Hand-over after visiting a chain of home-improvement stores.

They want an entrance-door handleset: a battery deadbolt with touch keypad and key cylinder above, a pull handle with thumb latch below, and a thumbturn and lever indoors. Homeowners want to let family in by code, phone or key. Traditional look, dark bronze colour, middle price. 150,000 sets a year.

**Fit**
- Door 44.5 mm thick, opening inward, hinges on the right seen from outside. Two 54 mm cross bores, 140 mm apart and 60.3 mm from the edge; 25.4 mm edge bores; edge mortises 25.4 x 57.2 x 4 mm. One more hole may be drilled through the door.
- The deadbolt alone will also be sold for 35 mm doors.
- Towards the door's edge, at most 45 mm from the bores' centreline. At most 70 mm off the outside face (storm door) and 65 mm off the inside face. At most 3 kg.

**Deadbolt**
- Throw at least 25.4 mm; it holds 667 N on its end (both from the standard) and resists a hacksaw.
- The motor pushes the bolt home against 25 N of drag.
- Key and thumbturn always work. If the motor dies in mid-travel, 1 N m must still turn the bolt.
- At least 10,000 different keys.
- Household cells, changed from indoors without tools.

**Latch**
- Pressing the thumb draws the latch to within 1 mm of its faceplate, with 40 N at most on an unloaded door.
- The inside lever stays still meanwhile.

**Abuse**
- 500 N pull on the grip, 150 N on the thumbpiece, 15 N m on the lever, 3 N m on the thumbturn.

**Duty**
- 20 openings a day for ten years. Outside: driving rain and sun, -30 to 60 °C.

## Design

**What the door allows**

1. **Start from the bores.** Bolt and latch must pass a hole of 12.7 mm radius, then work inside a 54 mm bore. Twenty openings a day for ten years is 73,000 cycles, so link, lift plate, follower and spindle are hardened. The hardest static cases are 667 N on the bolt's end, 500 N on the grip and 15 N m on the lever.

**A bolt that locks itself**

2. **Crank and link, past dead centre.** A crank swinging 90° needs a radius of 25.4/1.41 = 18 mm. Withdrawn, its eye would stand 12.7 + 3.2 = 15.9 mm above the axis and would not enter the edge bore. I use a 13.8 mm crank, a 32 mm link and a swing of 146.5°. The eye then reaches 11.5 mm and the throw is 25.9 mm. The crank stops on a rivet 3.5° past centre, so pressure on the bolt drives it harder onto the rivet: 667 N x 1.2 mm / 13.5 mm = 60 N. A leaf spring on flats of the swivel holds both ends of travel.

3. **Link and tailpiece of hardened C45.** A straight link would cross the swivel's hub and the tailpiece, so it has a knee. The offset of about 3.8 mm gives 667 x 3.8 / 7.8 + 667 / 8.4 = about 400 MPa, too much for soft steel. The 8 x 2 mm tailpiece carries the thumbturn's 3 N m at about 3000 / (0.28 x 8 x 2²) = 330 MPa in shear, so it is hardened too. The wrist pin is a hardened 3 mm dowel: 667 / (2 x 7.1) = 47 MPa in shear.

4. **A loose pin against sawing.** A hardened 6 mm dowel lies loose in a bore of the zinc bolt, 6.1 mm wide at its closed end, and rolls under a saw. It starts 6 mm behind the bolt's tip and, with the bolt thrown, ends inside the door.

**A motor that never bars the hand**

5. **Three-start worm.** A single-start worm of the same size has a lead angle of 7° and would lock the thumbturn if the motor died in mid-travel. Three starts give 22°, which can be driven backwards. Worm, two spur pairs and final gear reduce 25/3 x 2 x 2 x 5.5 = 183 times.

6. **Lost motion.** Two ribs on the final gear push the output hub's arm. With the gear at home they leave the hub its 146.5° and 8° more each way, so key and thumbturn normally turn no gears.

7. **Torque.** The crank moves the bolt at most 15.1 mm per radian, so 25 N needs 0.38 N m. I set 0.47 N m at the tailpiece, which gives 31 N before friction, from a 6 V, 2 W motor.

8. **Five pins, ten depths.** Neighbouring cuts may differ by up to six steps, which 88 of 100 pairs do. Four pins give roughly 10⁴ x 0.88³ = 6,800 keys, too few; five give about 60,000. A hardened guard shuts the back of the keyway.

**Cells indoors, touch pads in the rain**

9. **Four AA cells above the gears.** Outdoors they would face -30 °C. Stacked over the main board, they would put the thumbturn at 34.3 + 15.8 + 2 + 14.1 = 66 mm, over the limit. Side by side above the gears, they leave the housing 40 mm deep. The cover snaps on.

10. **Keypad.** The face is polycarbonate, because its screw bosses can be moulded on; glass would need them glued. A foam gasket seals it in the escutcheon. A second gasket seals the escutcheon to the door, open only at a weep notch below. A spacer closes most of the cross bore, and the keypad board is varnished. A 3 mm cable runs to the inside unit, with one turn of slack for plugging in.

**A thumb that leaves the lever alone**

11. **One spindle, pushed from either side.** A lever fixed to the spindle would dip with every press. Instead, the lever's cage pushes a lug on the spindle's coupling; the thumb runs that lug ahead and the lever stays.

12. **Stroke.** The thumbpiece swings 30.6° and lifts a plate 7.6 mm. That turns a follower 66°, and a finger of 12 mm radius draws the latch 13.1 mm for its 12 mm projection. The thumb moves about 19 mm, so it feels about 0.7 of the latch spring's force, plus friction and its own return spring.

13. **Grip and lever.** The zinc grip is hollow behind for weight, with an M6 screw at its root and an M6 bolt through the door at its foot. Lever overload ends on a post of the zinc rose liner: 15,000 / 21.5 = 700 N, and 700 x 8.75 / 76 = about 80 MPa at the post's root.

**Making 150,000 sets a year**

- Zinc die-casting: escutcheon, plates, grip, thumbpiece, lever, housing, thumbturn, bolts, swivel, hub, handle chassis, liner, coupling and cylinder shell. Walls are near 2 mm, with draft and cored bosses. Visible parts are plated, darkened and lacquered, except the two bolts, which are nickel-plated.
- Stamped steel: cases, plates, links, guides, cage and strikes. Link, lift plate, tailpiece, keyway guard and backing plates are hardened.
- Acetal gears and hub; the worm wheel's helical teeth are hobbed after moulding. ABS for gear chassis, keypad holder, spacer and cover. In the chassis, 3 mm webs tie the gear posts together against the tooth forces.
- Turned brass: plug, end cap, pins and worm. Drawn brass: rose and bolt cap. Milled brass: key.
- Headed rivets and gear pins; a sintered follower; die-cut gaskets; springs of wire and strip; etched circuit boards; a spindle sawn from square bar.
- Bought: motor, cells and holder, cable socket, screws, dowels, standoffs, magnets and clip.

**Order of assembly**

1. Cylinder: plug, guard, tailpiece, end cap, then pins, springs and caps.
2. Escutcheon: cylinder, gasket, face, board, holder, back plate, door gasket, spacer.
3. Bolt and latch: lay the parts in one case half, close it, set the rivets, stake the backing plate.
4. Gear chassis: socket, motor, strap, gears from worm wheel to final gear, hub, cell holder, board.
5. Handle: grip, thumbpiece, pin and spring on the upper plate, and the foot plate under the grip's foot; follower, then lift plate, into the handle chassis; chassis onto the upper plate with three screws.
6. Lever: rose, liner, spring, staked cage.
7. On the door: bolt and latch; outside lock and support plate with two M5 bolts; plug in the cable; chassis, housing, cells, cover; handle, spindle, coupling, lever; foot bolt.

**Check against the brief**

- Bores and mortise depth: met. The case is 24.1 mm across its corners and the crank eye's reach needs 24.7 mm, in 25.4 mm. The latch's hook reaches 12.8 mm from the axis, so the latch is slid in 0.2 mm low. The plates and the pads between them stack to 4 mm. At 25.4 x 57.2 mm the plates fill the mortise, so they must be drawn smaller.
- Deadbolt on 35 mm doors: met with M5 x 35 bolts. The tailpiece reaches 45.8 mm indoors, in a thumbturn slot 46.3 mm deep. The handle fits only 43 to 47 mm doors.
- Envelope: met, at 38.3 of 45 mm towards the edge, 62 of 70 mm outside and 56 of 65 mm inside.
- Mass: about 2.3 kg estimated; to be weighed.
- Throw: 25.9 mm nominal and about 25.6 mm with play taken up, against 25.4 mm. Not shown until the tolerances of crank, link and bolt are summed.
- 667 N, hacksaw: to be tested.
- Motor, 25 N: to be tested. The 0.47 N m rests on an assumed motor and has nothing to spare once cell resistance is counted. The torque on worn cells must be worked out, leaf spring included, and a stronger motor fitted if it falls short.
- Key and thumbturn always work: met with the gear at home, where they turn no gears. With the motor dead in mid-travel, about 0.5 N m estimated; to be tested.
- Keys: met, about 60,000 against 10,000.
- Cells without tools: met; a fingernail lifts the cover.
- Latch within 1 mm: to be tested. Play in the train may leave it 0.4 to 0.9 mm proud; tolerances have yet to be added.
- Thumb force: about 14 N estimated; to be tested. A tight weatherstrip could take it past 40 N.
- Lever still: met.
- Grip, 500 N: to be tested. Pulled at its root, the grip tilts the upper plate about its shoulders and loads the lower rose screw with at most about 500 x 86.5 / 54 = 800 N. The 0.6 mm brass rose lies flat on the liner there, so the 34 mm² under the screw's head press it with 800 / 34 = 24 MPa from the pull alone. Preload adds to this, so the screw's tightening torque must be set to suit the brass.
- Thumbpiece, lever and thumbturn loads: to be tested. Only the rose screws' clamping keeps the liner from turning at 15 N m; that friction must be calculated.
- Rain, sun, temperature, 73,000 cycles: to be tested. The polycarbonate needs a UV-stabilised grade, not yet specified.
- Code and phone: to be tested. The housing has a window for the aerial; the radio isn't in the model yet.
- Middle price: not costed.

Trade-offs I accept: one hand and one backset; a lever that turns only downward; an open channel behind the grip; and no reinforcer behind the strikes. Still open: the touch face has no numerals, which the chain must be asked about; and the cable bends behind the keypad at twice its diameter, where three times is usual, so its path must be widened.

design.py (build123d, millimetres) builds the pieces and their assembly, and ends with product, the parts list, where each made piece names the folder of its shop programs. Its other words: bodies: what moves as one, the first standing still; joins: how the copies of a body hold; joints: a tree, each at 0 in the pose drawn; stops: copies that meet at the end of a range; loops: pins that close a linkage; couples: gears, screws, belts and cables; followers: pushed along until they touch; springs: their two ends; cables: drawn only; order: each copy with the way it comes from, and how far; show: about six seconds of the product at work; stands: false if it is held, hung or bolted down; mounted: what a wall, door or bench holds; beside: lies by the product; pushed: stays until it is moved on; bends: pressed aside as the other moves; yearly: how many are made in a year; spec: the ratings, loads, sizes and flows of such a product. Part 1 of 3:

FILE: design.py
"""Touchscreen deadbolt and thumb-latch handleset, on a section of door."""
from math import acos, asin, atan2, cos, degrees, dist, hypot, pi, prod, radians, sin, sqrt, tan

from build123d import *


# Door, with the standard preparation for tubular locks (ANSI A156.115)
DOOR_W, DOOR_H, DOOR_T, THIN_DOOR = 121, 640, 44.5, 35
BACKSET, CROSS_BORE, EDGE_BORE = 60.3, 54, 25.4
LATCH_Z, BOLT_Z = 300, 440
FACEPLATE, FACEPLATE_R, FACEPLATE_T, BACKING_T = (25.4, 57.2), 6.35, 1.5, 2
EDGE_SCREWS, SINK, THIN_SINK = [(0, 20.65), (0, -20.65)], (5.2, 8), 6.2  # the hole under a countersink is wider in thin sheet
PAD_D, PAD_H = 10.5, 0.5  # pads on the backing plate hold the faceplate off the staked tabs
MORTISE = FACEPLATE_T + PAD_H + BACKING_T
STRIKE, LATCH_STRIKE, STRIKE_HOLE, STRIKE_T = (28.6, 69.9), (28.6, 57.2), (17, 26), 2
STRIKE_SCREWS, LIP_X, LIP_W, LIP_L, LIP_R, LIP_BEND = [(0, 27), (0, -27)], 17, 32, 19, 4, 30

# Castings and mouldings
WALL, DRAFT, POCKET_DRAFT, ROUND = 2, 1, 2, 0.5
GATE_FLAT, RUNNING_PLAY = 0.5, 0.25  # room for a gate's vestige; play between two mouldings
PITCH = {4: 0.7, 5: 0.8, 6: 1}
SCREW_BOSS, PILOT, CLEAR = 6.2, 2.4, 3.2  # for tapping screws 2.9

# Arched plates: width, height at the shoulders, chord and rise of the arches, middle above the bore, and height off the door
ESCUTCHEON = (76.5, 107.5, 54, 10.5, 36.5, 9)
UPPER_PLATE = (76.5, 114, 52, 11, -24.5, 12.5)
FOOT_PLATE = (52, 69.5, 37, 6.5, 0, 9)
OGEE = [(0.1, 0.2), (0.5, 0.31), (1.4, 0.4), (2.6, 0.49), (3.7, 0.63), (4.5, 0.8), (5.3, 0.93), (6.5, 1)]  # inset, share of the height
FOOT_Y = -239.5
DOOR_SEAL, DOOR_SEAL_Z, WEEP = (1.2, 4.6), 1, (10, 1.5)  # insets and depth of its recess; the notch that drains the rim

# Escutcheon, about the plug's axis
SHIELD_BASE = (33, 95, 84.5, 25.5, 24, 3)  # half width, top, shoulder, half chord, tip x, tip y
SHIELD_TOP = (31.5, 90.5, 80.5, 24, 19, 3)
SHIELD_H, WAIST_Y, SCOOP_Y = 19.5, 42, 21
CONE = [(24.5, 2.5, 8), (19, 6, 29)]  # radius, y, height
TOUCH = (30, 89, 79, 23, 28.5, 2.5, 7)  # half width, top, shoulder, half chord, bottom, its sag, corner
TOUCH_Z, TOUCH_T, LEDGE_Z, LEDGE_W, GASKET_T = 17.5, 1.8, 16.5, 3.5, 1.5
HOLDER, HOLDER_Z = (57, 48), 9.5
KEYPAD, KEYPAD_Y, KEY_PITCH, BOARD_T = (51, 41), 54.5, (15, 10), 1.6
LAMPS = [(i * KEY_PITCH[0], j * KEY_PITCH[1]) for j in (1.5, 0.5, -0.5, -1.5) for i in (-1, 0, 1)]
LAMP_HOLE, KEYPAD_PLUG = 2.1, (7.5, -8)
TOUCH_SCREWS = [(x, KEYPAD_Y + y) for x in (-22.5, 22.5) for y in (-17, 17)]
BACK_SCREWS, BACK_Z, BACK_T = [(-24.5, 21), (24.5, 21), (0, 89)], 3, 1.2
THROUGH_BOLTS, POST_D, POST_Z, POST_THREAD = [(15, 15), (-15, -15)], 8, -10, 13
SPACER_D, SPACER_H, SPACER_SCREW = CROSS_BORE - 0.4, 6, (-20, -3)
CABLE_D, CABLE_AT, CABLE_HOLE, OUTER_RELIEF, SLACK_PITCH = 3, (12.5, -14), 9.2, (-4, 36), 3.6

RING_D, RING_Y, RING_T, CYLINDER_Z, WELL_Z, WELL_T = 35, 6, 3, 30, 18, 3
PLUG_D, PLUG_HEAD, PLUG_END, SHELL_END, END_PLAY = 12.6, (16.4, 1.5), -4, 4, 0.05
BARREL_D, BIBLE_W, BIBLE_Y, SHELL_SCREWS, SHELL_THREAD = 16.5, 5.6, 20, [(-12.2, 5), (12.2, 5)], 8
KEYWAY = [(-1.1, 2.4), (0.5, 2.4), (0.5, -2), (1.1, -2.6), (1.1, -9), (-1.1, -9)]
FUNNEL_D, FUNNEL_Y = 4.5, -4
CHAMBERS, CHAMBER_D, CHAMBER_FLOOR = [24, 20, 16, 12, 8], 3, -1.55
PIN_SERIES = [round(4.19 + 0.38 * depth, 2) for depth in range(10)]  # ten depths of cut, neighbours six apart at most
KEY_CODE = [5, 2, 8, 2, 5]  # each lock is pinned and its key cut to a code of its own; this one takes three of the ten lengths
BITTING, PIN_LENGTHS = [PIN_SERIES[depth] for depth in KEY_CODE], PIN_SERIES[2::3]  # the same three lengths serve as drivers for every code
STACK, PIN_D, PIN_TIP, SHEAR = 2 * PIN_LENGTHS[1], 2.9, -2.2, 6.25
PIN_NOSE, PIN_CHAMFER, CUT_FLAT = [(0.4, 0), (PIN_D / 2, 0.63)], 0.35, 1.6
CAP_L, CAP_STEM = 2, 3  # the stem stops the pins before their spring is solid
CAP_NOSE = [(0.9, 0), (1.1, 0.2), (1.1, CAP_STEM), (1.42, CAP_STEM), (1.52, CAP_STEM + 0.3)]
SPRING_TOP = BIBLE_Y - CAP_L + 0.1
PIN_SPRING = (0.2, 2.8, SPRING_TOP - PIN_TIP - STACK)  # wire, outside, fitted
PLUG_THREAD, PLUG_RELIEF, PLUG_TIP, END_CAP = (12, 0.75), (10.9, 1.5), (11, 2.4), (15, 11.2, 1.2)  # the cap: outside, core of its thread, floor
TAKE_UP = 0.4  # how far the end cap can be run on where the shell is cast short
PLUG_SHOULDER, CAP_FLOOR_Z = SHELL_END + TAKE_UP, PLUG_END - TAKE_UP
CAP_THREAD_Z = CAP_FLOOR_Z + 1.2
CUP_D, CUP_Z, GUARD_T = 8.6, 0.3, 1  # cup for the tailpiece
PLUG_SPARE, GEAR_SPARE = 10, 8  # free angle of plug and final gear beyond each end of the bolt's swing
TAIL_W, TAIL_T, TAIL_L, TAIL_Z, FLAG = 8, 2, 80, CUP_Z - GUARD_T - 0.1, (3, 5.4)
KEY_T, KEY_BACK, KEY_TOP, WARD_X, WARD_Y, WARD_T = 2.1, -6.2, 2.3, -3, -2.7, 0.6

# Bolt and latch, about the swivel's axis
BOLT_H, BOLT_T, BOLT_SAG, LATCH_OUT = 18, 12.7, 1.5, 12
SAW_PIN_X = 6 - BACKSET
CASE_T, CASE_IN, CASE_H, CASE_END, ROOF_END, TAB_W, TAB_HEAD = 1.2, 6.5, 9.15, 19, -32, 8, (PAD_H, 9.6, 1.8)
CASE_FRONT = MORTISE - BACKSET
RIVETS, RIVET_D, RIVET_TAIL, RIVET_HEAD = [(15, 0), (-14.5, -6)], 4, 2.5, (3.8, 0.7)
LEAF_X, LEAF_Y, LEAF_W, LEAF_T, SLOT = (-9.5, 15.5), -5.5, 12, 0.3, (3, 1.3)
JOURNAL_D, HUB_D, SPINDLE, SPINDLE_L, SPINDLE_Z = 10.7, 12, 6, 50, -7.8
CRANK, LINK, LINK_T, EYE, PIN_HOLE, KNEE, ARM_Z, CRANK_HOLE = 13.8, 32, 1.5, 3.2, 3.1, (12.5, 4.3), 4.5, 2.97
BOLT_REST, LATCH_REST, LATCH_SWING = 37, 125, 66  # angles of crank and finger, with 6 degrees for the play of the train
FINGER_REACH, FINGER_R, HOOK_Y, HOOK_Z, RETRACTOR_Z, BEND_R = 12, 1.7, (6.2, 12), 4.5, 1.2, 1
STOP_R = hypot(*RIVETS[1])
SWING = 180 + degrees(asin(-RIVETS[1][1] / STOP_R) - acos((CRANK**2 + STOP_R**2 - (EYE + RIVET_D / 2) ** 2) / (2 * CRANK * STOP_R))) - BOLT_REST
LATCH_SPRING, LATCH_SPRING_Y, GUIDE_X, LATCH_TAIL = (0.6, 5.5, 38), -4.9, -18, -39
LATCH_CORES, LATCH_CORE_X = [(3.6, LATCH_SPRING_Y), (6.2, 3.4)], -62.3

# Inside unit, seen from indoors, about the swivel's axis
SUPPORT, SUPPORT_Y, SUPPORT_T, SUPPORT_BOSS, SUPPORT_SINK = (66, 160), 38, 1.5, 51, 1.4
SUPPORT_SCREW, SOCKET = (0, 97), (7, 4.4)
HOUSING, HOUSING_Y, HOUSING_R = (76, 212, 40), 61, 12
HOUSING_SCREWS, STANDOFF_D, HOUSING_POST_Z, HOUSING_SEAT = [(0, -33.5), (0, 84)], 7.1, 25, 35.6
SUPPORT_HOLES = [(10, (0, 0)), (CABLE_HOLE, (-CABLE_AT[0], CABLE_AT[1])), *[(5.5, (-x, y)) for x, y in THROUGH_BOLTS], *[(STANDOFF_D, at) for at in HOUSING_SCREWS]]
FLOOR_Z = SUPPORT_T + WALL
BAY, BAY_Y, BAY_Z, CELL_PITCH = (62, 58), 122, 14, 15
OPENING_X, OPENING_Y, WINDOW_X, WINDOW_Y = 32, (92.5, 159), -8, 56  # over the cells, and on down over aerial and button
COVER, COVER_Y, SNAP_Y, SNAP, CATCH_Z = (67, 111), 108.5, (98, 150), (1.4, 6), 32.35
MAIN_BOARD, MAIN_Y, MAIN_Z = (64, 103), 24.5, 30.3
BOARD_SCREWS = [(-27, -21), (27, -21), (26, 70), (-28, 45)]
SOUNDER, BUTTON = (-8, 35), (-25, 60)
SOUND_HOLES = [(SOUNDER[0] + i, SOUNDER[1] + j) for i in (-3.5, 0, 3.5) for j in (-3.5, 0, 3.5)]
PLUGS = {"keypad": (-26, 31), "motor": (6, 70), "battery": (16, 70)}
LEAD_ENDS, LEAD_BEND, LEAD_Z, LEAD_RELIEF = (Vector(-CABLE_AT[0], CABLE_AT[1]), Vector(PLUGS["keypad"])), 9.5, 16.5, 16  # the socket's lead to the board
MODULE, PINION, WHEEL, FINAL, SHIFT, BACKLASH = 0.8, 12, 24, 66, 0.3, 0.14
GEAR_T, GEAR_STEP, GEAR_Z, GEAR_WAYS = 4, 4.5, [18, 13.5, 9], [55, 105, 175]
GEAR_PIN, GEAR_PIN_HEAD, GEAR_PIN_GRIP = (3, 15.2), (5, 1), 6
WEB_T, WEB_GAP = 3, 0.5  # webs between the tube and the gears' posts, and their room under the gears
FINAL_Z, TUBE_Z, TUBE_D, OUTPUT_D, ARM_W = GEAR_Z[0] + GEAR_STEP, 17, 15.5, 12, 7
BOLT_MAGNET_R, HOME_MAGNET, MAGNET_TOP, MAGNET_POCKET, MAGNET_LIP = 13, (-19, -5), 27.7, 4.1, (3, 5.8, 0.5)
WORM_D, WORM_L, WORM_BORE, WORM_GRIP = 5.6, 14.5, 1.98, 7.6
WORM_MODULE, STARTS, WORM_TEETH = 0.7, 3, 25
LEAD_ANGLE = asin(STARTS * WORM_MODULE / WORM_D)  # 22 degrees, twice the friction angle: thumbturn and key turn a dead motor back, wherever it stops
WORM_PITCH, WORM_FLANK = pi * WORM_MODULE / cos(LEAD_ANGLE), degrees(atan2(tan(radians(20)), cos(LEAD_ANGLE)))
WORM_WHEEL_R = WORM_TEETH * WORM_PITCH / (2 * pi)
MOTOR, MOTOR_TAB, MOTOR_Y, STRAP_Y, STRAP_SPAN, STRAP_T = (20, 15, 25), (7, 3, 2.5), 51.5, 64, 26.6, 1
STEM_D, STEM_Z, STEM_BOSS_Z, WING = 12, 30, 34, (36, 14)

# Handleset, about the spindle's axis
SWELL, SWELL_Y, FOOT_SWELL = (23.5, 48, 8.5), -23, (15, 26, 2.5)  # half width, half length, height
THUMB_SLOT, PIVOT = (11, -12, -25.5), (-18, 9)  # width, top, bottom; y and height of the pivot
NECK_W, PIVOT_PIN, NOSE_REACH, NOSE_DIP, NOSE_R = 10, (4, 16), 14.5, 10, 2.5  # a round nose pushes the lift plate straight up
NECK = [(-14.3, -0.6), (-14.3, -4.6), (0, -4), (3.6, -2.5), (9.2, -2.5), (12.4, -1.35), (17, 3), (21.5, 8.5), (20, 11.5), (12, 5.95), (2, 3), (-3, 2.8), (-11.5, -0.6)]
THUMB_PAD = [(16, 5.8, 4, 2.6), (21, 9.8, 7.5, 2.8), (27, 12.2, 12.5, 2.5), (34, 13, 15, 2.4), (41, 12, 13.5, 2.3), (45.5, 10.4, 9, 2.1), (47.5, 9.4, 4.5, 1.5), (48, 9.1, 1.5, 0.6)]  # out, up, half width, half thickness
THUMB_SPRING, THUMB_SPRING_Z, SPRING_SEAT_Y = (0.5, 5, 15.5), 15.5, -36
GRIP = [(11.5, -54, 0, 14, 14.5), (22, -56, 14, 14.3, 11.5), (34, -62, 34, 14.5, 9), (46, -74, 55, 14.5, 7.5), (54, -92, 77, 14.5, 6.5), (56, -115, 93, 14, 6),
        (52, -143, 103, 12, 6), (43, -173, 110, 9.8, 5.6), (32, -203, 110, 8, 5.2), (25, -226, 100, 7.2, 5), (24.5, -240, 80, 7, 5), (28, -249, 50, 7.1, 5.2),
        (33, -252.5, 22, 7.3, 5.4), (38, -253.8, 10, 7, 5.3)]  # out, up, lean, half width, half thickness
GRIP_CORE = [(-42, 9, 8), (-46, 21.5, 10.5), (-55, 35.5, 12.5), (-70, 49, 16), (-91, 57.5, 19.5), (-115, 59, 19.5), (-144, 55, 15.5), (-175, 45.5, 10), (-205, 34, 6),
             (-227, 27, 4.5), (-240, 26.5, 4.5), (-249, 31, 4.5), (-253, 34.5, 4.5), (-256, 24, 4)]  # the hollow back: up, out, half width at the door
FOOT_POST, FOOT_SEAT, FOOT_BOLT_Y = (8, 6.2), 9.5, -232
CHASSIS_SCREWS, CHASSIS_TOP, CHASSIS_FLOOR, CHASSIS_D, EAR = [(0, 31), (-20, -27), (20, -27)], 4.8, -11, 53, (16, 16)
EAR_SEAT, EAR_THREAD, FLAT_HEAD = 2.8, 6.4, 9
ROSE_SCREWS, CHASSIS_POST_Z = [(0, 21.5), (0, -21.5)], -26
LIFT, LIFT_Y, LIFT_Z, LIFT_T, FOLLOWER_R, FOLLOWER_D = (26, 28.5), -16, -6, 2, 7, 12
LIFT_TRAVEL = 2 * FOLLOWER_R * sin(radians(LATCH_SWING / 2))
THUMB_SWING = NOSE_DIP + degrees(asin(LIFT_TRAVEL / NOSE_REACH - sin(radians(NOSE_DIP))))
ROSE_D, ROSE_H, ROSE_T, ROSE_R, ROSE_GAP, LINER_POST, LINER_TOP = 64, 12, 0.6, 5, 0.6, 9, 2.6
ROSE_HOLES = [(19.6, (0, 0)), *[(4.5, at) for at in ROSE_SCREWS]]
SHANK_D, SHANK_BORE, LEVER_TAB, CAGE_Z, CAGE_T, CAGE_ARM, CAGE_TAB = 19, 12.5, (2.6, 4.8, 7.75), -0.7, 1.5, (17, 6), 6.6
COUPLING_Z, COUPLING_T, LUG, LUG_X = CAGE_Z - 0.85, 3.5, (4.4, 6.4, 6), 16.8
SPINDLE_SPRING = (0.4, 5.5, 8)  # keeps the spindle home in the follower and the coupling at the cage, in doors of 43 to 47
LEVER_Z, LEVER_HUB = 50, 23
BLADE = [(4, 0, 10, 3.8), (18, -3, 9, 3.8), (34, -2.5, 7, 3.8), (50, 1, 4.8, 3.8), (63, 3.3, 3.6, 4), (75, 4, 3.5, 4.5), (87, 1, 3.3, 4.5),
         (96, -3, 2.4, 3.8), (100, -5.2, 1.6, 2.6), (101, -5.9, 0.6, 1)]  # along, up, half height, half thickness
TORSION = (1.3, 13.5, 3, 1.6, 14)  # wire, mean radius, whole turns, pitch, legs
CAP_D, CAP_H, CAP_R, CAP_T, CAP_GAP, WASHER = 18.9, 8, 3, 0.5, 0.3, (6.4, 18, 1.6)

ADD, CUT = Mode.ADD, Mode.SUBTRACT
UP = (Align.CENTER, Align.CENTER, Align.MIN)


def radial(r, angle):
    return Vector(r * cos(radians(angle)), r * sin(radians(angle)))


def mirrored(points):
    return [(-x, y) for x, y in points]


def rod(d, z0, z1, mode=ADD):
    add(Solid.make_cylinder(d / 2, abs(z1 - z0), Plane.XY.offset(min(z0, z1))), mode=mode)


def boss(d, root, end, mode=ADD, draft=DRAFT):
    """A boss or cored hole, d across at its end and wider toward its root."""
    high = abs(end - root)
    add(Solid.make_cone(d / 2 + high * tan(radians(draft)), d / 2, high, Plane((0, 0, root), z_dir=(0, 0, end - root))), mode=mode)


def drafted(sketch, root, end, mode=ADD, draft=DRAFT):
    """A rib or pocket, as sketched at its root and narrower toward its end."""
    solid = Solid.extrude_taper(sketch.face(), (0, 0, abs(end - root)), draft)
    add(Pos(0, 0, root) * (solid if end > root else solid.mirror(Plane.XY)), mode=mode)


def rect(w, h, x=0, y=0, r=ROUND, angle=0):
    with BuildSketch() as s:
        with Locations((x, y)):
            RectangleRounded(w, h, r)
    return Rot(0, 0, angle) * s.sketch


def rib(w, h, x, y, root, end, mode=ADD, draft=DRAFT, r=ROUND, angle=0):
    """A drafted rib or pocket, w x h at its root."""
    less = 2 * abs(end - root) * tan(radians(draft))
    add(Solid.make_loft([Pos(0, 0, z) * rect(w - k, h - k, x, y, r, angle).wire() for z, k in ((root, 0), (end, less))], ruled=True), mode=mode)


def drilled(d, z0, z1):
    """A blind hole from z0 to z1, with the drill's point."""
    rod(d, z0, z1, CUT)
    add(Solid.make_cone(d / 2, 0, 0.3 * d, Plane((0, 0, z1), z_dir=(0, 0, z1 - z0))), mode=CUT)


def tapped(d, z0, depth, spare=3):
    rod(d, z0, z0 + depth, CUT)
    drilled(d - PITCH[d], z0, z0 + depth + spare * PITCH[d])


def cable_relief(at, root, end, pinch=0.4):
    """Two ribs that pinch the cable's jacket."""
    with Locations(at):
        for k in (1, -1):
            rib(1.6, 5, k * (CABLE_D - pinch + 1.6) / 2, 0, root, end)


def turned(points, mode=ADD):
    """A body of revolution from (radius, z) points."""
    with BuildSketch(Plane.XZ) as s:
        Polygon(*points, align=None)
    revolve(s.sketch, Axis.Z, mode=mode)


# ---- Arched plates

def cartouche(plate, inset, z):
    w, h, chord, rise, y, _ = plate
    r = (chord**2 / 4 + rise**2) / (2 * rise)
    x, top, half = w / 2 - inset, h / 2 - inset, sqrt((r - inset) ** 2 - (r - rise - inset) ** 2)
    with BuildSketch() as s:
        with BuildLine():
            for k in (1, -1):
                ThreePointArc((k * half, k * top), (0, k * (top + rise)), (-k * half, k * top))
                Polyline((-k * half, k * top), (-k * x, k * top), (-k * x, -k * top), (-k * half, -k * top))
        make_face()
        fillet(s.vertices(), 1.2)
    return Pos(0, y, z) * s.sketch


def plinth(plate):
    steps = [cartouche(plate, inset, share * plate[5]) for inset, share in OGEE]
    loft([cartouche(plate, 0, 0), steps[0]])
    loft(steps)


def plinth_room(plate, rim=WALL):
    high = plate[5]
    loft([cartouche(plate, inset, z) for inset, z in ((rim, 0), (rim + 0.3, 0.2 * high), (5.2, 0.45 * high), (7, high - WALL))], ruled=True)


def swell(size, y, z, less=0):
    """The cap of a spheroid that rises out of a plate's face at z."""
    half, long, high = size
    r = (half**2 + high**2) / (2 * high)
    with BuildPart() as p:
        with BuildSketch(Plane((0, y, z + high - r), x_dir=(0, 1, 0), z_dir=(1, 0, 0))):
            Ellipse(long * r / half - less, r - less)
            split(bisect_by=Plane.XZ)
        revolve(axis=Axis((0, 0, z + high - r), (0, 1, 0)))
        split(bisect_by=Plane.XY.offset(z - less - 0.5))
    return p.part


# ---- Outside deadbolt unit

def shield(size, inset, z):
    half, top, shoulder, chord, tip_x, tip_y = size
    half, top, shoulder, tip_x = half - inset, top - inset, shoulder - inset, tip_x - inset
    with BuildSketch() as s:
        with BuildLine():
            ThreePointArc((-chord, shoulder), (0, top), (chord, shoulder))
            Line((-tip_x, tip_y), (tip_x, tip_y))
            for k in (1, -1):
                Polyline((k * chord, shoulder), (k * half, shoulder), (k * half, WAIST_Y))
                TangentArc((k * half, WAIST_Y), (k * tip_x, tip_y), tangent=(0, -1))
        make_face()
        fillet(s.vertices().filter_by_position(Axis.Y, WAIST_Y + 1, top), 1.5)
    return Pos(0, 0, z) * s.sketch


def shield_body(inset, top):
    with BuildPart() as p:
        loft([shield(SHIELD_BASE, inset, 6), shield(SHIELD_TOP, inset, SHIELD_H)])
        if not inset:
            fillet(p.edges().group_by(Axis.Z)[-1], 0.8)
        with BuildSketch(Plane.YZ):  # the scoop beside the cone
            Polygon((-5, 9 - inset), (SCOOP_Y, SHIELD_H - inset), (SCOOP_Y + 5, 25), (-5, 25), align=None)
        extrude(amount=40, both=True, mode=CUT)
        if inset:
            split(bisect_by=Plane.XY.offset(top), keep=Keep.BOTTOM)
    return p.part


def touch_outline(inset):
    half, top, shoulder, chord, bottom, sag, corner = TOUCH
    half, top, shoulder, bottom = half - inset, top - inset, shoulder - inset, bottom + inset
    with BuildSketch() as s:
        with BuildLine():
            ThreePointArc((-chord, shoulder), (0, top), (chord, shoulder))
            ThreePointArc((-half, bottom + sag), (0, bottom), (half, bottom + sag))
            for k in (1, -1):
                Polyline((k * chord, shoulder), (k * half, shoulder), (k * half, bottom + sag))
        make_face()
        fillet(s.vertices().group_by(Axis.Y)[0], corner - inset)
        fillet(s.vertices().group_by(Axis.Y)[-1], 1.5)
    return s.sketch

def barrel_outline(more):
    with BuildSketch() as s:
        Circle(BARREL_D / 2 + more)
        add(rect(BIBLE_W + 2 * more, BIBLE_Y + more, 0, (BIBLE_Y + more) / 2, 0.8))
    return s.sketch


def weep_notch():
    return rect(WEEP[0], 10, 0, -CROSS_BORE / 2 + 2)


def make_escutcheon(weep=True):
    (r0, y0, z0), (r1, y1, z1) = CONE
    with BuildPart() as p:
        loft([Face(Wire.make_circle(r, Plane((0, y, z)))) for r, y, z in CONE])
        fillet(p.edges().group_by(Axis.Z)[-1], 1)
        plinth(ESCUTCHEON)
        add(shield_body(0, SHIELD_H))
        with BuildPart(mode=CUT):  # the hollow, round its posts and bosses
            plinth_room(ESCUTCHEON, DOOR_SEAL[1])
            drafted(cartouche(ESCUTCHEON, DOOR_SEAL[0] - 0.1, 0), 0, DOOR_SEAL_Z, draft=POCKET_DRAFT)
            add(shield_body(WALL, LEDGE_Z - WALL))
            loft([Face(Wire.make_circle(r, Plane((0, y, z)))) for r, y, z in ((r0 - WALL, y0, 6.5), (r1 + 0.5, y1 - 1.5, WELL_Z - WELL_T))])
            with Locations(*THROUGH_BOLTS):
                boss(POST_D, WELL_Z, POST_Z, CUT)
            with Locations(THROUGH_BOLTS[1]):  # ties the lower post to the rim
                rib(6, 5, -3, 0, 7.5, DOOR_SEAL_Z, CUT, angle=60)
            with Locations(*BACK_SCREWS):
                boss(SCREW_BOSS, WELL_Z, BACK_Z + BACK_T, CUT)
            with Locations(SPACER_SCREW):
                boss(SCREW_BOSS, WELL_Z, 0, CUT)
        with Locations(SPACER_SCREW):
            boss(PILOT, 0, 7.5, CUT)
        with Locations(*THROUGH_BOLTS):
            boss(POST_D, 0, POST_Z)
            tapped(5, POST_Z, POST_THREAD)
        with Locations(*BACK_SCREWS):
            boss(PILOT, BACK_Z + BACK_T, 13.2, CUT)
        for inset, rise in ((-0.15, 5), (LEDGE_W, -3)):  # the recess and the window in its ledge, both narrowest at the ledge
            loft([Pos(0, 0, LEDGE_Z + z) * touch_outline(inset - abs(z) * tan(radians(POCKET_DRAFT))) for z in (0, rise)], mode=CUT)
        with Locations((0, RING_Y)):
            boss(RING_D + 0.6, z1, CYLINDER_Z - RING_T, CUT)
            boss(RING_D - 1.5, z1, WELL_Z, CUT)
        drafted(barrel_outline(0.45), WELL_Z, WELL_Z - WELL_T, CUT, POCKET_DRAFT)
        with Locations(*SHELL_SCREWS):
            boss(4.5, WELL_Z, WELL_Z - WELL_T, CUT, POCKET_DRAFT)
        if weep:
            drafted(weep_notch(), 0, WEEP[1], CUT, POCKET_DRAFT)
    return p.part


def make_bore_spacer():
    """Centres the outside unit in the cross bore and shuts the bore off, so that water runs out at the weep notch."""
    with BuildPart() as p:
        boss(SPACER_D - 0.2, 0, -SPACER_H)
        boss(SPACER_D - 0.2 - 2 * WALL, -SPACER_H, -WALL, CUT)
        rib(WALL, 20, (SPACER_D - 0.2 + WALL) / 2 - GATE_FLAT, 0, -SPACER_H, 0, CUT)  # a flat keeps the gate off the door
        with Locations(*THROUGH_BOLTS):
            boss(POST_D + 3, -WALL, -SPACER_H)
            boss(POST_D + 0.3, 0, -SPACER_H, CUT)
        rod(END_CAP[0] + 1.5, -WALL, 0, CUT)
        with Locations(CABLE_AT):
            rod(CABLE_HOLE, -WALL, 0, CUT)
        with Locations(SPACER_SCREW):
            rod(CLEAR, -WALL, 0, CUT)
    return p.part


def make_touch_face():  # touch pads lie on the lamp board, not on a film of their own
    with BuildPart() as p:
        extrude(Pos(0, 0, TOUCH_Z) * touch_outline(0), TOUCH_T)
        split(bisect_by=Plane.ZX.offset(TOUCH[4] + GATE_FLAT))  # a flat on the lower edge keeps the gate off the escutcheon
        with Locations(*TOUCH_SCREWS):
            boss(4.6, TOUCH_Z, HOLDER_Z + WALL)
            boss(1.75, HOLDER_Z + WALL, TOUCH_Z - 0.3, CUT)
    return p.part


def make_gasket():
    with BuildPart() as p:
        with BuildSketch():
            add(touch_outline(0.1))
            add(touch_outline(LEDGE_W), mode=CUT)
        extrude(amount=GASKET_T)
    return p.part


def make_door_gasket():
    with BuildPart() as p:
        with BuildSketch():
            add(cartouche(ESCUTCHEON, DOOR_SEAL[0], 0))
            add(cartouche(ESCUTCHEON, DOOR_SEAL[1], 0), mode=CUT)
            add(weep_notch(), mode=CUT)
        extrude(amount=GASKET_T)
    return p.part


def make_keypad_board():
    with BuildPart() as p:
        with BuildSketch() as s:
            Rectangle(*KEYPAD)
            with GridLocations(*KEYPAD, 2, 2):
                Rectangle(12, 13, mode=CUT)
            fillet(s.vertices(), 1)
            with Locations(*LAMPS):
                Circle(LAMP_HOLE / 2, mode=CUT)
        extrude(amount=BOARD_T)
    return p.part


def make_keypad_holder():
    w, h = HOLDER
    floor, rim = HOLDER_Z + WALL, LEDGE_Z - WALL
    with BuildPart() as p:
        drafted(rect(w, h, 0, KEYPAD_Y, 4), rim, HOLDER_Z)
        drafted(rect(w - 3, h - 3, 0, KEYPAD_Y, 2.5), rim, floor, CUT)
        for k in (1, -1):  # ribs that back the board, which is taped to the face
            rib(1.5, 24, k * (KEYPAD[0] / 2 - 1.3), KEYPAD_Y, floor, TOUCH_Z - BOARD_T - 0.2)
        cable_relief(OUTER_RELIEF, HOLDER_Z, BACK_Z + BACK_T + 0.4)
        extrude(Pos(0, 0, HOLDER_Z) * rect(10, 8, -KEYPAD_PLUG[0], KEYPAD_Y + KEYPAD_PLUG[1], 1), WALL, mode=CUT)
        with Locations(*TOUCH_SCREWS):
            rod(2.5, HOLDER_Z, floor, CUT)
    return p.part


def make_back_plate():
    side = [(12, 25), (18, 21), (22, 10), (31.5, 10), (31.5, 83), (12, 83), (5, 94)]
    with BuildPart() as p:
        with BuildSketch() as s:
            Polygon(*side, *mirrored(side)[::-1], align=None)
            fillet(s.vertices(), 2)
            with Locations(*BACK_SCREWS):
                Circle(CLEAR / 2, mode=CUT)
        extrude(amount=BACK_T)
    return p.part


# ---- Cylinder

def chamber(z):
    """Its z runs up the pin chamber, from the plug's axis."""
    return Location(Plane((0, 0, z), z_dir=(0, 1, 0)))


def make_cylinder_shell(machined=True):
    back = CYLINDER_Z - RING_T
    with BuildPart() as p:
        with Locations((0, RING_Y)):
            rod(RING_D, back, CYLINDER_Z)
        chamfer(p.edges().group_by(Axis.Z)[-1], 1)
        drafted(barrel_outline(0.25), back, SHELL_END, draft=0.6)
        for at in map(Vector, SHELL_SCREWS):
            rib(5, 4, at.length - 4, 0, back, WELL_Z, angle=degrees(atan2(at.Y, at.X)))
        with Locations(*SHELL_SCREWS):
            boss(8, back, WELL_Z)
            if machined:
                tapped(4, WELL_Z, SHELL_THREAD)
        rod(PLUG_D + 0.1, SHELL_END, CYLINDER_Z, CUT)
        rod(PLUG_HEAD[0] + 0.6, CYLINDER_Z - PLUG_HEAD[1], CYLINDER_Z, CUT)
        if machined:
            with Locations(*map(chamber, CHAMBERS)):
                rod(CHAMBER_D, 0, BIBLE_Y + 1, CUT)
    return p.part


def free_arc(play):
    """Where the tailpiece's flag can swing while the plug stands."""
    angles = (-90 - PLUG_SPARE, SWING / 2 - 90, SWING - 90 + PLUG_SPARE)
    with BuildSketch() as s:
        for angle in angles:
            with Locations(Rot(0, 0, angle)):
                Rectangle(10, TAIL_T + play, align=(Align.MIN, Align.CENTER))
        Polygon((0, 0), *[radial(12, angle) for angle in angles], align=None)
    return s.sketch


def make_plug():
    r, head, neck, shoulder = PLUG_D / 2, PLUG_HEAD[0] / 2, CYLINDER_Z - PLUG_HEAD[1], PLUG_SHOULDER
    with BuildPart() as p:
        turned([(0, CYLINDER_Z), (head - 0.3, CYLINDER_Z), (head, CYLINDER_Z - 0.3), (head, neck), (r, neck), (r, shoulder), (0, shoulder)])
        rod(PLUG_RELIEF[0], shoulder - PLUG_RELIEF[1], shoulder)  # the tail
        rod(PLUG_THREAD[0], PLUG_END + PLUG_TIP[1], shoulder - PLUG_RELIEF[1])
        rod(PLUG_TIP[0], PLUG_END, PLUG_END + PLUG_TIP[1])
        rod(CUP_D, PLUG_END, CUP_Z, CUT)
        extrude(Pos(0, 0, PLUG_END) * free_arc(0.2), CUP_Z - PLUG_END, dir=(0, 0, 1), mode=CUT)
        with BuildSketch(Plane.XY.offset(PLUG_END)):
            Polygon(*KEYWAY, align=None)
        extrude(amount=CYLINDER_Z - PLUG_END, mode=CUT)
        with Locations((0, FUNNEL_Y, CYLINDER_Z - FUNNEL_D / 2)):
            Cone(0, FUNNEL_D / 2, FUNNEL_D / 2, align=UP, mode=CUT)
        with Locations(*map(chamber, CHAMBERS)):
            drilled(CHAMBER_D, r, CHAMBER_FLOOR)
    return p.part


def make_keyway_guard():
    """A hard washer that shuts the back of the keyway, so that no wire reaches the tailpiece."""
    with BuildPart() as p:
        with BuildSketch() as s:
            add(free_arc(0))
            Circle(FLAG[1] + 0.1, mode=Mode.INTERSECT)
            Circle(CUP_D / 2 - 0.1)
            fillet(s.vertices().filter_by(lambda v: abs(v.Y) > 1), 0.4)
        extrude(amount=GUARD_T)
    return p.part


def make_end_cap():
    """Run up to the shell and backed off by the end play, it keeps guard and tailpiece in."""
    outside, core, floor = END_CAP
    with BuildPart() as p:
        rod(outside, CAP_FLOOR_Z - floor, SHELL_END - END_PLAY)
        rod(PLUG_THREAD[0], CAP_THREAD_Z, SHELL_END, CUT)
        rod(core, CAP_FLOOR_Z, SHELL_END, CUT)
        rod(CUP_D, CAP_FLOOR_Z - floor, CAP_FLOOR_Z, CUT)
    return p.part


def make_tumbler(length):
    r = PIN_D / 2
    with BuildPart() as p:
        turned([(0, 0), *PIN_NOSE, (r, length - PIN_CHAMFER), (r - PIN_CHAMFER, length), (0, length)])
    return p.part


def make_chamber_cap():
    with BuildPart() as p:
        turned([(0, 0), *CAP_NOSE, (CAP_NOSE[-1][0], CAP_STEM + CAP_L), (0, CAP_STEM + CAP_L)])
    return p.part


def key_edge():
    """The blade's cut edge from shoulder to tip; x runs from the shoulder."""
    points = [(2, KEY_TOP)]
    for z, pin in zip(CHAMBERS, BITTING):
        points += [(CYLINDER_Z - z + k * CUT_FLAT / 2, SHEAR - pin) for k in (-1, 1)]
    return points + [(points[-1][0] + 3.5, points[-1][1] - 3.5)]


def make_key(cut=True):
    tip = key_edge()[-1]
    with BuildPart() as p:
        with BuildSketch() as s:
            with Locations((-16, -2)):
                RectangleRounded(22, 24, 5.5)
            Polygon((-6, -8), (0, -8), (0, KEY_BACK), (tip[0] - 1.5, KEY_BACK), (tip[0], KEY_BACK + 1.5), tip,
                    *(key_edge()[-2::-1] if cut else [(tip[0], KEY_TOP)]), (0, KEY_TOP), (0, 4), (-6, 4), align=None)
            with Locations((-21, -2)):
                Circle(2.5, mode=CUT)
        extrude(amount=KEY_T)
        if cut:
            extrude(Pos(0, 0, KEY_T) * rect(40, 10, WARD_X + 20, WARD_Y + 5, 1.5), -WARD_T, mode=CUT)
    return p.part


def make_tailpiece():
    half, (long, reach) = TAIL_W / 2, FLAG
    with BuildPart() as p:
        with BuildSketch() as s:
            Polygon((0, -reach), (long, -reach), (long, -half), (TAIL_L - 2, -half), (TAIL_L, 1 - half), (TAIL_L, half - 1), (TAIL_L - 2, half), (0, half), align=None)
            fillet(s.vertices(), ROUND)
        extrude(amount=TAIL_T)
    return p.part


# ---- Bolt and latch

CRANK_PIN, FINGER = radial(CRANK, BOLT_REST), radial(FINGER_REACH, LATCH_REST)
BOLT_PIN, LATCH_PIN = Vector(CRANK_PIN.X - sqrt(LINK**2 - CRANK_PIN.Y**2), 0), Vector(LATCH_TAIL - 5, 4)
LATCH_TRAVEL = radial(FINGER_REACH, LATCH_REST - LATCH_SWING).X - FINGER.X
HOOK_X, HOOK_L = FINGER.X + FINGER_R + 0.02 - BEND_R, RETRACTOR_Z - BEND_R + HOOK_Z
BOLT_TAIL, SQUARE_WAY = RIVETS[1][0] - RIVET_D / 2, LATCH_SWING / 2


def bolt_section(play=0, sag=BOLT_SAG, corner=0.8):
    x, y = BOLT_T / 2 + play, BOLT_H / 2 + play
    with BuildSketch() as s:
        with BuildLine():
            for k in (1, -1):
                ThreePointArc((k * x, k * (y - sag)), (0, k * y), (-k * x, k * (y - sag)))
                Line((-k * x, k * (y - sag)), (-k * x, -k * (y - sag)))
        make_face()
        fillet(s.vertices(), corner)
    return s.sketch


def along_bolt(x, y=0):
    return Plane((x, y, 0), x_dir=(0, 0, -1), z_dir=(1, 0, 0))


def fork(pin, tail, z, machined):
    """The slot in a bolt's tail, with its pin hole."""
    with Locations(Pos(0, 0, z) * along_bolt(0, pin.Y + 3.4).location):
        rib(LINK_T + 0.5, 15, 0, 0, tail, pin.X - EYE - 0.6, CUT)
    if machined:
        with Locations(pin):
            rod(PIN_HOLE, -BOLT_T / 2, BOLT_T / 2, CUT)


def make_deadbolt(machined=True):  # one backset only, 60.3
    with BuildPart() as p:
        extrude(along_bolt(-BACKSET) * bolt_section(), BACKSET + BOLT_TAIL)
        chamfer(p.edges().group_by(Axis.X)[0], 0.6)
        with Locations(along_bolt(0)):
            boss(6.1, BOLT_TAIL, SAW_PIN_X - 0.2, CUT, 0.6)
        fork(BOLT_PIN, BOLT_TAIL, 0, machined)
    return p.part


def make_latch_bolt(machined=True):
    tip, half = -BACKSET - LATCH_OUT, BOLT_T / 2
    with BuildPart() as p:
        extrude(along_bolt(tip) * bolt_section(), CASE_FRONT - tip)
        extrude(along_bolt(CASE_FRONT) * bolt_section(0, 0.3, 1.1), LATCH_TAIL - CASE_FRONT)
        with BuildSketch(Plane.XZ):  # the bevel faces outdoors
            with BuildLine():
                Polyline((tip, 1.5 - half), (tip - 1, 1.5 - half), (tip - 1, half), (-BACKSET - 0.5, half))
                SagittaArc((tip, 1.5 - half), (-BACKSET - 0.5, half), 0.8)
            make_face()
        extrude(amount=BOLT_H, both=True, mode=CUT)
        with Locations(along_bolt(0, LATCH_SPRING_Y)):
            boss(LATCH_SPRING[1] + 0.3, LATCH_TAIL, GUIDE_X - LATCH_SPRING[2], CUT, 0.6)
        for d, y in LATCH_CORES:
            with Locations(along_bolt(0, y)):
                boss(d, LATCH_TAIL, LATCH_CORE_X, CUT, 0.6)
        fork(LATCH_PIN, LATCH_TAIL, RETRACTOR_Z + LINK_T / 2, machined)
    return p.part


def case_wall(staked):
    tab = BACKING_T + (0 if staked else prod(TAB_HEAD) / (TAB_W * CASE_T))
    with BuildSketch() as s:
        add(rect(CASE_END - ROOF_END - 1.6, 2 * CASE_H, (CASE_END + ROOF_END + 1.6) / 2, 0, 1))
        add(rect(CASE_END - CASE_FRONT - 5, 2 * CASE_H - 3.6, (CASE_END + CASE_FRONT + 5) / 2))
        with Locations((CASE_FRONT - tab, 0)):
            Rectangle(tab + 10, TAB_W, align=(Align.MIN, Align.CENTER))
        Circle(JOURNAL_D / 2 + 0.1, mode=CUT)
        with Locations(*RIVETS, (RIVETS[1][0], -RIVETS[1][1])):
            Circle(RIVET_TAIL / 2 + 0.05, mode=CUT)
        with Locations(*[(x, k * (LEAF_Y + SLOT[1] / 2)) for x in LEAF_X for k in (1, -1)]):
            Rectangle(SLOT[0] + 0.1, SLOT[1], mode=CUT)
    return s.sketch


def make_case_half(staked=True):
    out = CASE_IN + CASE_T
    with BuildPart() as p:
        with BuildSketch(Plane.YZ.offset(CASE_FRONT)):
            RectangleRounded(2 * (CASE_H + CASE_T), 2 * out, BEND_R + CASE_T)
            RectangleRounded(2 * CASE_H, 2 * CASE_IN, BEND_R, mode=CUT)
            split(bisect_by=Plane.XZ, keep=Keep.BOTTOM)
        extrude(amount=ROOF_END - CASE_FRONT)
        extrude(Pos(0, 0, CASE_IN) * case_wall(staked), CASE_T)
        if staked:
            with Locations((CASE_FRONT - BACKING_T, 0, CASE_IN)):
                Box(*TAB_HEAD, align=(Align.MAX, Align.CENTER, Align.MIN))
    return p.part


def make_spacer_rivet(staked=True):
    out, (head_d, head_t) = CASE_IN + CASE_T, RIVET_HEAD
    end = out + head_t * (1 if staked else (head_d / RIVET_TAIL) ** 2)
    with BuildPart() as p:
        rod(RIVET_D, -CASE_IN, CASE_IN)
        rod(RIVET_TAIL, -end, end)
        for k in (1, -1) * staked:
            rod(head_d, k * out, k * end)
    return p.part


def hub_body(outline, parting, opening, angle):
    """What swivel and latch hub share: journals for the case's walls, and an opening right through."""
    shoulder, end = CASE_IN - 0.15, CASE_IN + CASE_T + 0.1
    for k in (1, -1):
        drafted(outline, parting, k * shoulder, draft=0.6)
        rod(JOURNAL_D, k * shoulder, k * end)
    for k in (1, -1):
        rib(opening[0] + 0.3, opening[1] + 0.3, 0, 0, k * end, 0, CUT, 0.6, 0.3, angle)


def swivel_slot():
    """The arm is forked, so that the link's pin is held at both ends."""
    with BuildPart() as p:
        with Locations(along_bolt(0)):
            rib(LINK_T + 0.7, 9.4, 0, 0, CRANK + EYE + 1, 0, draft=0.6, r=0.2)
    return p.part


def make_swivel(machined=True):
    with BuildSketch() as hub:
        Circle(HUB_D / 2)
        for angle in (BOLT_REST, BOLT_REST + SWING):  # flats for the leaf spring
            add(rect(12, 2, 0, LEAF_Y - 1, angle=-angle), mode=CUT)
    with BuildSketch() as arm:
        Polygon((0, -3.9), (CRANK, -EYE), (CRANK, EYE), (0, 3.9), align=None)
        with Locations((CRANK, 0)):
            Circle(EYE)
    with BuildPart() as p:
        drafted(arm.sketch, -ARM_Z, ARM_Z)
        add(swivel_slot(), mode=CUT)
        hub_body(hub.sketch, -ARM_Z, (TAIL_W, TAIL_T), 90 - BOLT_REST)
        if machined:
            with Locations((CRANK, 0)):
                rod(CRANK_HOLE, -ARM_Z, ARM_Z, CUT)
    return p.part


def make_latch_hub():
    tip, r = FINGER, FINGER_R
    with BuildSketch() as hub:
        Circle(HUB_D / 2)
    with BuildSketch() as finger:
        Polygon((tip.X + r - 0.1, tip.Y), (tip.X - r, tip.Y), (tip.X - r - 0.8, 3), (-4, -3.5), (0, 0), (tip.X + r - 0.3, 5.8), align=None)
        with Locations(tip):
            Circle(r)
    with BuildPart() as p:
        drafted(finger.sketch, 0, -HOOK_Z)
        hub_body(hub.sketch, 0, (SPINDLE, SPINDLE), SQUARE_WAY)
    return p.part


def bent_leg(plane, start, heading, radius, angle, length, thickness, width):
    """A bend and the straight leg after it; start and radius are those of the sheet's middle."""
    with BuildSketch(plane) as s:
        with BuildLine():
            bend = JernArc(start, heading, radius, angle)
            Line(bend @ 1, bend @ 1 + (bend % 1) * length)
        trace(line_width=thickness)
    extrude(s.sketch, width / 2, both=True)


def retractor_outline(end):
    (low, high), x, y = HOOK_Y, LATCH_PIN.X, LATCH_PIN.Y
    with BuildSketch() as s:
        Polygon((x - EYE, y - 3.9), (-29, y - 3.9), (-17, low), (end, low), (end, high), (-18, high), (-28, y + 3.9), (x - EYE, y + 3.9), align=None)
        fillet(s.vertices().filter_by_position(Axis.X, x - 5, -15), 1.5)
        with Locations(LATCH_PIN):
            Circle(PIN_HOLE / 2, mode=CUT)
    return s.sketch


def make_retractor():
    low, high = HOOK_Y
    with BuildPart() as p:
        extrude(Pos(0, 0, RETRACTOR_Z) * retractor_outline(HOOK_X), LINK_T)
        bent_leg(Plane.XZ.offset(-(low + high) / 2), (HOOK_X, RETRACTOR_Z + LINK_T / 2), (1, 0), BEND_R + LINK_T / 2, -90, HOOK_L, LINK_T, high - low)
    return p.part


def make_link():
    with BuildPart() as p:
        with BuildSketch() as s:
            Polygon((0, -2.8), (KNEE[0], KNEE[1] - 2.8), (LINK, -2.8), (LINK, 2.8), (KNEE[0], KNEE[1] + 2.8), (0, 2.8), align=None)
            fillet(s.vertices().group_by(Axis.X)[1], 12)
            with Locations((0, 0), (LINK, 0)):
                Circle(EYE)
                Circle(PIN_HOLE / 2, mode=CUT)
        extrude(amount=LINK_T)
    return p.part

def tenoned(x0, x1, width, tenons):
    """A strip between the case's walls, with tenons in their slots."""
    with BuildSketch() as s:
        add(rect(x1 - x0, width, (x0 + x1) / 2))
        for x in tenons:
            add(rect(SLOT[0] + 2, 2 * CASE_IN - 0.1, x))
            add(rect(SLOT[0], 2 * (CASE_IN + CASE_T), x))
    return s.sketch


def make_leaf_spring():
    with BuildPart() as p:
        extrude(tenoned(*LEAF_X, LEAF_W, LEAF_X), LEAF_T)
    return p.part


def make_spring_guide():
    tip = GUIDE_X - LATCH_SPRING[2] + LATCH_TRAVEL
    with BuildPart() as p:
        with BuildSketch():
            add(tenoned(GUIDE_X, LEAF_X[0] + 2, 2 * CASE_IN - 0.1, LEAF_X[:1]))
            add(rect(GUIDE_X - tip + 2, 3.8, (GUIDE_X + tip + 2) / 2, 0, 1))
        extrude(amount=CASE_T)
    return p.part


def embossed(d, thickness, high):
    """Raises a round flat from a sheet that lies on z = 0, or sinks it."""
    outer, inner = (thickness, 0) if high > 0 else (0, thickness)
    for z, mode in ((outer, ADD), (inner, CUT)):
        boss(d, z, z + high, mode, 45)


def backing_opening():
    with BuildSketch() as s:
        add(bolt_section(0.15))
        Rectangle(2 * (CASE_IN + CASE_T) + 0.1, TAB_W + 0.1)
    return s.sketch


def make_backing_plate():
    with BuildPart() as p:
        extrude(rect(*FACEPLATE, r=FACEPLATE_R), BACKING_T)
        extrude(backing_opening(), 3, both=True, mode=CUT)
        with Locations(*EDGE_SCREWS):
            embossed(PAD_D, BACKING_T, PAD_H)
            rod(SINK[0], 0, BACKING_T + PAD_H, CUT)
    return p.part


def countersunk(places, top, hole=SINK[0]):
    with Locations(*[(x, y, top) for x, y in places]):
        CounterSinkHole(hole / 2, SINK[1] / 2, top, 90)


def make_faceplate():
    with BuildPart() as p:
        extrude(rect(*FACEPLATE, r=FACEPLATE_R), FACEPLATE_T)
        extrude(bolt_section(0.2), FACEPLATE_T, mode=CUT)
        countersunk(EDGE_SCREWS, FACEPLATE_T, THIN_SINK)
    return p.part


def strike(size, screws):
    extrude(rect(*size, r=FACEPLATE_R), STRIKE_T)
    extrude(rect(*STRIKE_HOLE, r=2), STRIKE_T, mode=CUT)
    countersunk(screws, STRIKE_T)


def make_bolt_strike():
    with BuildPart() as p:
        strike(STRIKE, STRIKE_SCREWS)
    return p.part


def make_latch_strike():
    with BuildPart() as p:
        strike(LATCH_STRIKE, EDGE_SCREWS)
        with Locations((LIP_X, 0, 0)):  # the lip that cams the bevel in
            Box(4, LIP_W, STRIKE_T, align=(Align.MAX, Align.CENTER, Align.MIN))
        bent_leg(Plane.XZ, (LIP_X, STRIKE_T / 2), (1, 0), LIP_R + STRIKE_T / 2, -LIP_BEND, LIP_L, STRIKE_T, LIP_W)
    return p.part


# ---- Inside deadbolt unit

GEAR_AT = [radial(MODULE * (FINAL + PINION) / 2, GEAR_WAYS[0])]
for way in GEAR_WAYS[1:]:
    GEAR_AT.append(GEAR_AT[-1] + radial(MODULE * (WHEEL + PINION) / 2, way))
GEAR_TURN = [0]
for way, teeth in zip(GEAR_WAYS, (FINAL, WHEEL, WHEEL)):  # each pinion turned into mesh
    GEAR_TURN.append(way + 180 + (180 - (GEAR_TURN[-1] - way) * teeth) / PINION)
MOTOR_X, MOTOR_Z = GEAR_AT[2].X - WORM_WHEEL_R - WORM_D / 2, FLOOR_Z + MOTOR[1] / 2
STRAP_SCREWS = [(MOTOR_X + k * STRAP_SPAN / 2, STRAP_Y) for k in (-1, 1)]
RATIO = WORM_TEETH / STARTS * (WHEEL / PINION) ** 2 * FINAL / PINION


def gear(teeth, shift, module=MODULE, helix=0):
    """Involute teeth, 20 degrees; one tooth points along x."""
    pitch, slope = module * teeth / 2 / cos(helix), tan(radians(20)) / cos(helix)
    base, tip, root = pitch / hypot(1, slope), pitch + module * (1 + shift), pitch - module * (1.25 - shift)
    involute = lambda r: degrees(tan(acos(base / r)) - acos(base / r))
    middle = 90 / teeth + degrees((2 * module * shift * slope - BACKLASH / 2) / (2 * pitch)) + involute(pitch)
    low = max(base, root)
    flank = [(r, middle - involute(r)) for r in (low, (2 * low + tip) / 3, tip)]
    step = 360 / teeth
    tooth = [Edge.make_three_point_arc(*[radial(r, side * half) for r, half in flank]) for side in (-1, 1)]
    tooth.append(Edge.make_line(radial(tip, -flank[2][1]), radial(tip, flank[2][1])))
    tooth.append(Edge.make_three_point_arc(radial(low, flank[0][1]), radial(root - 0.05, step / 2), radial(low, step - flank[0][1])))
    return Face(Wire([edge.rotate(Axis.Z, k * step) for k in range(teeth) for edge in tooth]))


def make_support_plate():
    with BuildPart() as p:
        extrude(rect(*SUPPORT, 0, SUPPORT_Y, 10), SUPPORT_T)
        embossed(SUPPORT_BOSS, SUPPORT_T, -SUPPORT_SINK)
        countersunk([SUPPORT_SCREW], SUPPORT_T, THIN_SINK)
        for d, at in SUPPORT_HOLES:
            with Locations(at):
                rod(d, -SUPPORT_T, SUPPORT_T, CUT)
    return p.part


def screw_post(top):
    """A post on the gear chassis, cored from below up to its screw's depth."""
    boss(SCREW_BOSS, FLOOR_Z, top)
    boss(PILOT, top, top - 8.5, CUT, 0.6)
    boss(SCREW_BOSS - 3, SUPPORT_T, top - 10, CUT)


def make_gear_chassis():
    w, h = HOUSING[0] - 2 * WALL - 1, HOUSING[1] - 2 * WALL - 1
    with BuildPart() as p:
        drafted(rect(w, h, 0, HOUSING_Y, HOUSING_R - 2.5), SUPPORT_T, 8)
        drafted(rect(w - 3.4, h - 3.4, 0, HOUSING_Y, HOUSING_R - 4.2), 8, FLOOR_Z, CUT)
        boss(TUBE_D + 3, FLOOR_Z, TUBE_Z)
        boss(TUBE_D, TUBE_Z, FINAL_Z + WALL, draft=0.6)  # the final gear runs on this tube, the hub in it
        rib(21, WEB_T, 18, 0, FLOOR_Z, TUBE_Z - WEB_GAP, angle=GEAR_WAYS[0])
        boss(TUBE_D - 1, SUPPORT_T, TUBE_Z - WALL, CUT)
        boss(OUTPUT_D, FINAL_Z + WALL, TUBE_Z - WALL, CUT, 0.6)
        for a, b, way, top in zip(GEAR_AT, GEAR_AT[1:], GEAR_WAYS[1:], GEAR_Z[1:]):  # webs tie the posts together and keep the gears in mesh at the stops
            with Locations((a + b) / 2):
                rib((b - a).length - 5, WEB_T, 0, 0, FLOOR_Z, top - WEB_GAP, angle=way)
        for at, top in zip(GEAR_AT, GEAR_Z):
            with Locations(at):
                boss(7.6, FLOOR_Z, top)
                rod(GEAR_PIN[0] - 0.03, top - GEAR_PIN_GRIP, top, CUT)
                if top > 10:
                    boss(3.4, SUPPORT_T, top - 7.5, CUT)
        with Locations(*BOARD_SCREWS):
            screw_post(MAIN_Z)
        with Locations(*STRAP_SCREWS):
            screw_post(FLOOR_Z + MOTOR[1])
        with Locations(*HOUSING_SCREWS):  # sleeves round the standoffs
            boss(STANDOFF_D + 3.5, FLOOR_Z, HOUSING_POST_Z)
            boss(STANDOFF_D + 0.3, SUPPORT_T, HOUSING_POST_Z, CUT)
        for k in (-1, 1):  # a nest that the cell holder lifts out of, and the motor's pocket
            rib(1.6, BAY[1] - 6, k * 24, BAY_Y, FLOOR_Z, BAY_Z, draft=0.6)
            for j in (-1, 1):
                rib(1.7, 4, k * 24, BAY_Y + j * (BAY[1] / 2 + 2.1), FLOOR_Z, BAY_Z + 5, draft=0.6)
                rib(3.8, 1.7, k * (BAY[0] / 2 + 2), BAY_Y + j * 20, FLOOR_Z, BAY_Z + 5, draft=0.6)
            rib(1.5, 4, MOTOR_X + k * (MOTOR[0] / 2 + 0.7), MOTOR_Y + 5.5, FLOOR_Z, MOTOR_Z + 2)
        for y, top in ((MOTOR_Y - 0.8, 7.8), (MOTOR_Y + MOTOR[2] + 0.8, 5.8)):
            rib(12, 1.5, MOTOR_X, y, FLOOR_Z, top)
        with Locations(*mirrored(THROUGH_BOLTS)):
            rod(11, SUPPORT_T, FLOOR_Z, CUT)
        extrude(Pos(-CABLE_AT[0], CABLE_AT[1], SUPPORT_T) * rect(SOCKET[0] - 0.06, SOCKET[1] - 0.06), WALL, mode=CUT)
        way = (LEAD_ENDS[1] - LEAD_ENDS[0]).normalized()
        cable_relief(Pos(LEAD_ENDS[0] + way * LEAD_RELIEF) * Rot(0, 0, degrees(atan2(-way.X, way.Y))), FLOOR_Z, LEAD_Z + 2, 0.8)
    return p.part


def with_pinion(wheel):
    with BuildPart() as p:
        add(wheel)
        extrude(Pos(0, 0, GEAR_T) * gear(PINION, SHIFT), GEAR_STEP + 0.3, dir=(0, 0, 1))
        turned([(3.2, 0), (3.3, WALL), (6.7, WALL), (6.8, 0)], CUT)
        rod(3.15, 0, GEAR_T + GEAR_STEP + 0.3, CUT)
    return p.part


def make_reduction_gear():
    return with_pinion(Solid.extrude(gear(WHEEL, -SHIFT), (0, 0, GEAR_T)))


def make_worm_wheel(hobbed=True):
    """Helical at the worm's lead angle; its teeth are hobbed, not moulded"""
    if not hobbed:
        return with_pinion(Solid.make_cylinder(WORM_WHEEL_R + WORM_MODULE, GEAR_T))
    twist = degrees(GEAR_T * tan(LEAD_ANGLE) / WORM_WHEEL_R)
    teeth = gear(WORM_TEETH, 0, WORM_MODULE, LEAD_ANGLE).rotate(Axis.Z, -twist / 2)
    return with_pinion(Solid.extrude_linear_with_rotation(teeth, (0, 0, 0), (0, 0, GEAR_T), twist))


def make_gear_pin():
    (d, length), (head_d, head_t) = GEAR_PIN, GEAR_PIN_HEAD
    with BuildPart() as p:
        rod(d, 0, length)
        chamfer(p.edges().group_by(Axis.Z)[0], 0.3)
        rod(head_d, length, length + head_t)
    return p.part


def magnet_seat(staked):
    """A pocket whose collar is hot-staked over the magnet."""
    bore, outside, high = MAGNET_LIP
    top = MAGNET_TOP + high * (1 if staked else (outside**2 - bore**2) / (outside**2 - MAGNET_POCKET**2))
    rod(outside, MAGNET_TOP, top)
    rod(bore if staked else MAGNET_POCKET, MAGNET_TOP, top, CUT)
    rod(MAGNET_POCKET, MAGNET_TOP - 2, MAGNET_TOP, CUT)
